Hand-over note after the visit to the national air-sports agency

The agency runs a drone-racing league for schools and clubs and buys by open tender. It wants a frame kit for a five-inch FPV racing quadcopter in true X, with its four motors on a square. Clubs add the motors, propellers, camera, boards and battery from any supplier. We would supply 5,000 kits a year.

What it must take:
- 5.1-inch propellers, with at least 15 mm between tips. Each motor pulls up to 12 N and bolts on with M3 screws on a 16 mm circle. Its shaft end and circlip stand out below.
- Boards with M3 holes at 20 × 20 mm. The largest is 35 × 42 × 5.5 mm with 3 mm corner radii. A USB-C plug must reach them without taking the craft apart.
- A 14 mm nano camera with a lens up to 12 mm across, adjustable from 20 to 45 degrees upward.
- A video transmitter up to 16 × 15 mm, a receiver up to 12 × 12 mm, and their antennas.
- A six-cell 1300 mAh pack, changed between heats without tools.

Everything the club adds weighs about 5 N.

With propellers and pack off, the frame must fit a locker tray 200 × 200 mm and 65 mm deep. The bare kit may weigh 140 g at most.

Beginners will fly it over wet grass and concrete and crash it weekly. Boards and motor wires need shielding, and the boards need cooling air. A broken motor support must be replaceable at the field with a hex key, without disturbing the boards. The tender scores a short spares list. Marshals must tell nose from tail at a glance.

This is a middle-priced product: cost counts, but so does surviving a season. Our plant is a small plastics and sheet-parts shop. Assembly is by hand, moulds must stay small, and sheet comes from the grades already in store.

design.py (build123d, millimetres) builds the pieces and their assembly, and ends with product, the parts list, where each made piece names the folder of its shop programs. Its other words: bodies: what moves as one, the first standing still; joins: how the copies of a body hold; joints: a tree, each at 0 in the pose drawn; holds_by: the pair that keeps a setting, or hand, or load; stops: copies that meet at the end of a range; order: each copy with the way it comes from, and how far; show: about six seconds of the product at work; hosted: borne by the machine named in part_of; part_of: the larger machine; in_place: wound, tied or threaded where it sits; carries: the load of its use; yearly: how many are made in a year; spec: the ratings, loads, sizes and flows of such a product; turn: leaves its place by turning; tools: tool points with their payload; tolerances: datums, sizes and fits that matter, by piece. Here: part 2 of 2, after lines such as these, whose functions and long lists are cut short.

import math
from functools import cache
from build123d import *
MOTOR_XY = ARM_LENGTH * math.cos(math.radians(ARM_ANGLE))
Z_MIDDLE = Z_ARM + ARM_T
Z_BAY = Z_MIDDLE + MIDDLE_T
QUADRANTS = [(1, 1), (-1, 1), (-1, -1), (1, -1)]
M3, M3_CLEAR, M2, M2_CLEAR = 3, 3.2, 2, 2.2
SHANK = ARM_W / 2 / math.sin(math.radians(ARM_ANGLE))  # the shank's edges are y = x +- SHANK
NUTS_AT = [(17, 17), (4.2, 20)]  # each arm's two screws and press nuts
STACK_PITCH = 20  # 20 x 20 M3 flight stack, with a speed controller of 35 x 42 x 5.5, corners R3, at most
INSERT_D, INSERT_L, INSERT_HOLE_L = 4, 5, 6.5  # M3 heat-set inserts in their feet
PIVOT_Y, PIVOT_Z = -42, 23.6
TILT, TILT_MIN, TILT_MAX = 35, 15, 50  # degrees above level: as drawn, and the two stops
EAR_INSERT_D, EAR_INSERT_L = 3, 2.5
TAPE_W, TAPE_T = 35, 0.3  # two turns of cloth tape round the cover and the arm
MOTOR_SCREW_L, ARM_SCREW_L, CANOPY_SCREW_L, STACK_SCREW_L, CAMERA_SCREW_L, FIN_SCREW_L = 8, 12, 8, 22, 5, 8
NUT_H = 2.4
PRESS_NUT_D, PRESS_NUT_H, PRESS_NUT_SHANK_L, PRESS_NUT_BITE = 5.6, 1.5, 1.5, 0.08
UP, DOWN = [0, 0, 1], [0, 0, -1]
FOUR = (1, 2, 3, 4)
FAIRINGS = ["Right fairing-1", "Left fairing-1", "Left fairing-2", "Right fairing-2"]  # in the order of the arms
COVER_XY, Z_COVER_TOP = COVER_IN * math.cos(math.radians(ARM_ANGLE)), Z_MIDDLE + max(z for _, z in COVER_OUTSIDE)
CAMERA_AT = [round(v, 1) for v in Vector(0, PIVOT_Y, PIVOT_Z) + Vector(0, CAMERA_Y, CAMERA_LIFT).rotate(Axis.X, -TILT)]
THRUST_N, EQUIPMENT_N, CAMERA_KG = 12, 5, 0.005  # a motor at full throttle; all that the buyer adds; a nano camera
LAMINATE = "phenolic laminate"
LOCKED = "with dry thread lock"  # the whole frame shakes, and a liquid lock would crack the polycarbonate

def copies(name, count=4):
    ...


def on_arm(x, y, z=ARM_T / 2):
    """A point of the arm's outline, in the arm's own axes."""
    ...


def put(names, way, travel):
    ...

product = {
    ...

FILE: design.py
    "pieces": {
        "Arm": {"folder": "arm", "material": LAMINATE, "finish": "#3a3a3a plastic"},
        "Middle plate": {"folder": "middle_plate", "material": LAMINATE, "finish": "#1a1a1a plastic"},
        "Bottom plate": {"folder": "bottom_plate", "material": LAMINATE, "finish": "#222222 plastic"},
        "Canopy": {"folder": "canopy", "material": "PA6", "finish": "#2a2a2a plastic"},
        "Fin": {"folder": "fin", "material": "TPU", "finish": "#383838 plastic"},
        "Right fairing": {"folder": "right_fairing", "material": "PA6", "finish": "#2e2e2e plastic"},
        "Left fairing": {"folder": "left_fairing", "material": "PA6", "finish": "#2e2e2e plastic"},
        "Wire cover": {"folder": "wire_cover", "material": "PC", "finish": "#161616 plastic"},
        "Skid": {"folder": "skid", "material": "TPU", "finish": "#303030 plastic"},
        "Camera cradle": {"folder": "camera_cradle", "material": "PA6", "finish": "#5a5a5a plastic"},
        "Tail fitting": {"folder": "tail_fitting", "material": "TPU", "finish": "#303030 plastic"},
        "Battery pad": {"folder": "battery_pad", "material": "rubber EPDM", "finish": "black rubber"},
        "Battery strap": {"bought": "hook-and-loop battery strap 12 x 250", "material": "fabric", "finish": "black fabric", "grams": 3},
        "Cover tape": {"bought": f"self-adhesive acetate cloth tape, {TAPE_W} mm wide", "material": "fabric", "finish": "#161616 fabric", "grams": 0.3},
        "Press nut": {"bought": "serrated broaching nut KF2-M3", "material": "steel C45", "finish": "zinc steel",
                      "threads": [{"male": False, "d": M3, "pitch": 0.5, "from": [0, 0, -PRESS_NUT_SHANK_L], "to": [0, 0, PRESS_NUT_H]}]},
        "Arm screw": {"bought": f"ISO7380 M3x{ARM_SCREW_L} {LOCKED}", "finish": "stainless steel"},
        "Canopy screw": {"bought": f"ISO7380 M3x{CANOPY_SCREW_L} {LOCKED}", "finish": "zinc steel"},
        "Motor screw": {"bought": f"ISO7380 M3x{MOTOR_SCREW_L} {LOCKED}", "finish": "zinc steel", "hosted": True},  # they go into the buyer's motors
        "Stack screw": {"bought": f"ISO10642 M3x{STACK_SCREW_L} {LOCKED}"},
        "Stack nut": {"bought": "ISO4032 M3"},
        # The nylon nuts wait on the steel ones; the buyer's boards go between them
        "Nylon nut": {"bought": "nylon hexagon nut M3", "material": "PA6", "finish": "black plastic", "grams": 0.05,
                      "threads": [{"male": False, "d": M3, "pitch": 0.5, "from": [0, 0, 0], "to": [0, 0, NUT_H]}]},
        "Canopy insert": {"bought": f"INSERT M3x{INSERT_L}"},
        "Cradle insert": {"bought": f"INSERT M2x{EAR_INSERT_L}"},
        "Camera screw": {"bought": f"button head socket screw M2 x {CAMERA_SCREW_L}, nylon patch thread lock",
                         "material": "bolt steel 23MnB4", "finish": "blackened steel",
                         "threads": [{"male": True, "d": M2, "pitch": 0.4, "from": [0, 0, 0], "to": [0, 0, -CAMERA_SCREW_L]}]},
        "Fin screw": {"bought": f"TAPPING 2.2x{FIN_SCREW_L}"},
    },
    "bodies": {"frame": ["Middle plate-1"], "camera mount": ["Camera cradle-1", *copies("Cradle insert", 2), *copies("Camera screw", 2)]},
    "joins": [
        *[[f"Press nut-{k}", "Middle plate-1", "press"] for k in range(1, 9)],
        *[[f"Canopy insert-{k}", "Canopy-1", "press"] for k in FOUR],  # knurled and set with heat
        *[[f"Cradle insert-{k}", "Camera cradle-1", "press"] for k in (1, 2)],  # knurled and set with heat
        *[[f"Skid-{k}", f"Arm-{k}", "snap"] for k in FOUR],  # the spigot's barb; the screw heads keep it from turning
        *[[f"Motor screw-{k + 1}", f"Skid-{k // 3 + 1}", "press"] for k in range(12)],  # the skid grips their heads until the motors are fitted
        *[[f"Cover tape-{k}", f"{wrapped}-{k}", "glue"] for k in FOUR for wrapped in ("Wire cover", "Arm")],  # its own adhesive
        *[[fairing, f"Arm-{k}", "snap"] for k, fairing in zip(FOUR, FAIRINGS)],
        ["Tail fitting-1", "Middle plate-1", "snap"],  # two barbed pegs
        ["Battery pad-1", "Bottom plate-1", "glue"],  # its adhesive backing
    ],
    # Both camera screws clamp a cheek; they are eased to set the tilt
    "joints": [{"name": "camera tilt", "type": "hinge", "on": "frame", "moves": "camera mount", "at": [0, PIVOT_Y, PIVOT_Z], "axis": [-1, 0, 0],
                "range": [TILT_MIN - TILT, TILT_MAX - TILT], "holds_by": ["Camera screw-1", "Canopy-1"]}],
    "stops": [{"joint": "camera tilt", "at": TILT_MIN - TILT, "between": ["Camera cradle-1", "Middle plate-1"]},
              {"joint": "camera tilt", "at": TILT_MAX - TILT, "between": ["Camera cradle-1", "Canopy-1"]}],
    # The kit has no supply, drives or cables. The buyer's phase wires run under the wire covers and through the fairings to the stack,
    # and the battery leads between the rear bosses and aslant through the grommet. The video antenna's coax leaves the tail fitting's bore,
    # and rises over the receiver to the transmitter; the receiver's two wires run straight aft, through the notches into the grooves.
    "order": [
        put(["Middle plate-1"], UP, 20),
        put(copies("Press nut", 8), UP, 10),
        put(copies("Stack screw"), DOWN, 30),
        put(copies("Stack nut"), UP, 25),
        put(copies("Nylon nut"), UP, 25),
        *[put([f"Arm-{k}"], DOWN, 15) for k in FOUR],
        put(["Bottom plate-1"], DOWN, 15),
        put(copies("Arm screw", 8), DOWN, 20),  # with the roots pushed home against each other
        put(copies("Skid"), DOWN, 15),
        put(copies("Motor screw", 12), DOWN, 20),
        put(FAIRINGS, UP, 25),
        # Each cover is tucked into its fairing at a slant, then laid down and taped
        *[{"put": [f"Wire cover-{k}"], "turn": {"at": [sx * COVER_XY, sy * COVER_XY, Z_COVER_TOP], "axis": [sy, -sx, 0], "angle": 3},
           "path": [[4 * sx, 4 * sy, 0], [0, 0, 15]]} for k, (sx, sy) in zip(FOUR, QUADRANTS)],
        *[{"put": [tape], "in_place": "wound"} for tape in copies("Cover tape")],
        put(["Battery pad-1"], DOWN, 10),
        {"put": ["Battery strap-1"], "in_place": "threaded"},
        put(["Tail fitting-1"], UP, 15),
        {"group": "cradle", "steps": [
            {"put": ["Camera cradle-1"]},
            put(["Cradle insert-1"], [1, 0, 0], 10),
            put(["Cradle insert-2"], [-1, 0, 0], 10)]},
        {"group": "canopy", "steps": [
            {"put": ["Canopy-1"]},
            put(copies("Canopy insert"), DOWN, 25),
            put(["Fin-1"], UP, 15),
            put(copies("Fin screw", 2), DOWN, 35),
            put(["@cradle"], DOWN, 25),
            put(["Camera screw-1"], [1, 0, 0], 10),
            put(["Camera screw-2"], [-1, 0, 0], 10)]},
        put(["@canopy"], UP, 40),
        put(copies("Canopy screw"), DOWN, 25),
    ],
    # An arm's screw holes are placed from its two butting faces, so closely that the float on the screws always lets the four roots meet
    "tolerances": {"Arm": {"general": "ISO 2768-mK", "datums": [on_arm(MOTOR_XY / 2, MOTOR_XY / 2, 0), on_arm(0, SHANK), on_arm(SHANK / 2, 0)],
                           "features": [{"at": on_arm(x, y), "d": M3_CLEAR, "size": "H11", "position": 0.1} for x, y in NUTS_AT]}},
    "show": [{"move": {"camera tilt": TILT_MAX - TILT}, "seconds": 1.5}, {"move": {"camera tilt": TILT_MIN - TILT}, "seconds": 2.5},
             {"move": {"camera tilt": 0}, "seconds": 2}],
    "tools": [{"on": "Camera cradle-1", "at": CAMERA_AT, "payload_kg": CAMERA_KG}],
    "carries": [{"on": ["Middle plate-1"], "newtons": EQUIPMENT_N}],
    "spec": {"grams": 110,
             "size": [172, 178, None],
             "mates": [["Middle plate-1", f"holes {STACK_PITCH}"]],
             "loads": [*[{"on": f"Arm-{k}", "newtons": THRUST_N, "way": UP, "at": [sx * MOTOR_XY, sy * MOTOR_XY, Z_MIDDLE]} for k, (sx, sy) in zip(FOUR, QUADRANTS)],
                       {"on": "Middle plate-1", "newtons": 4 * THRUST_N, "way": DOWN, "at": [0, 0, Z_BAY]}]},  # battery and boards at full throttle
}
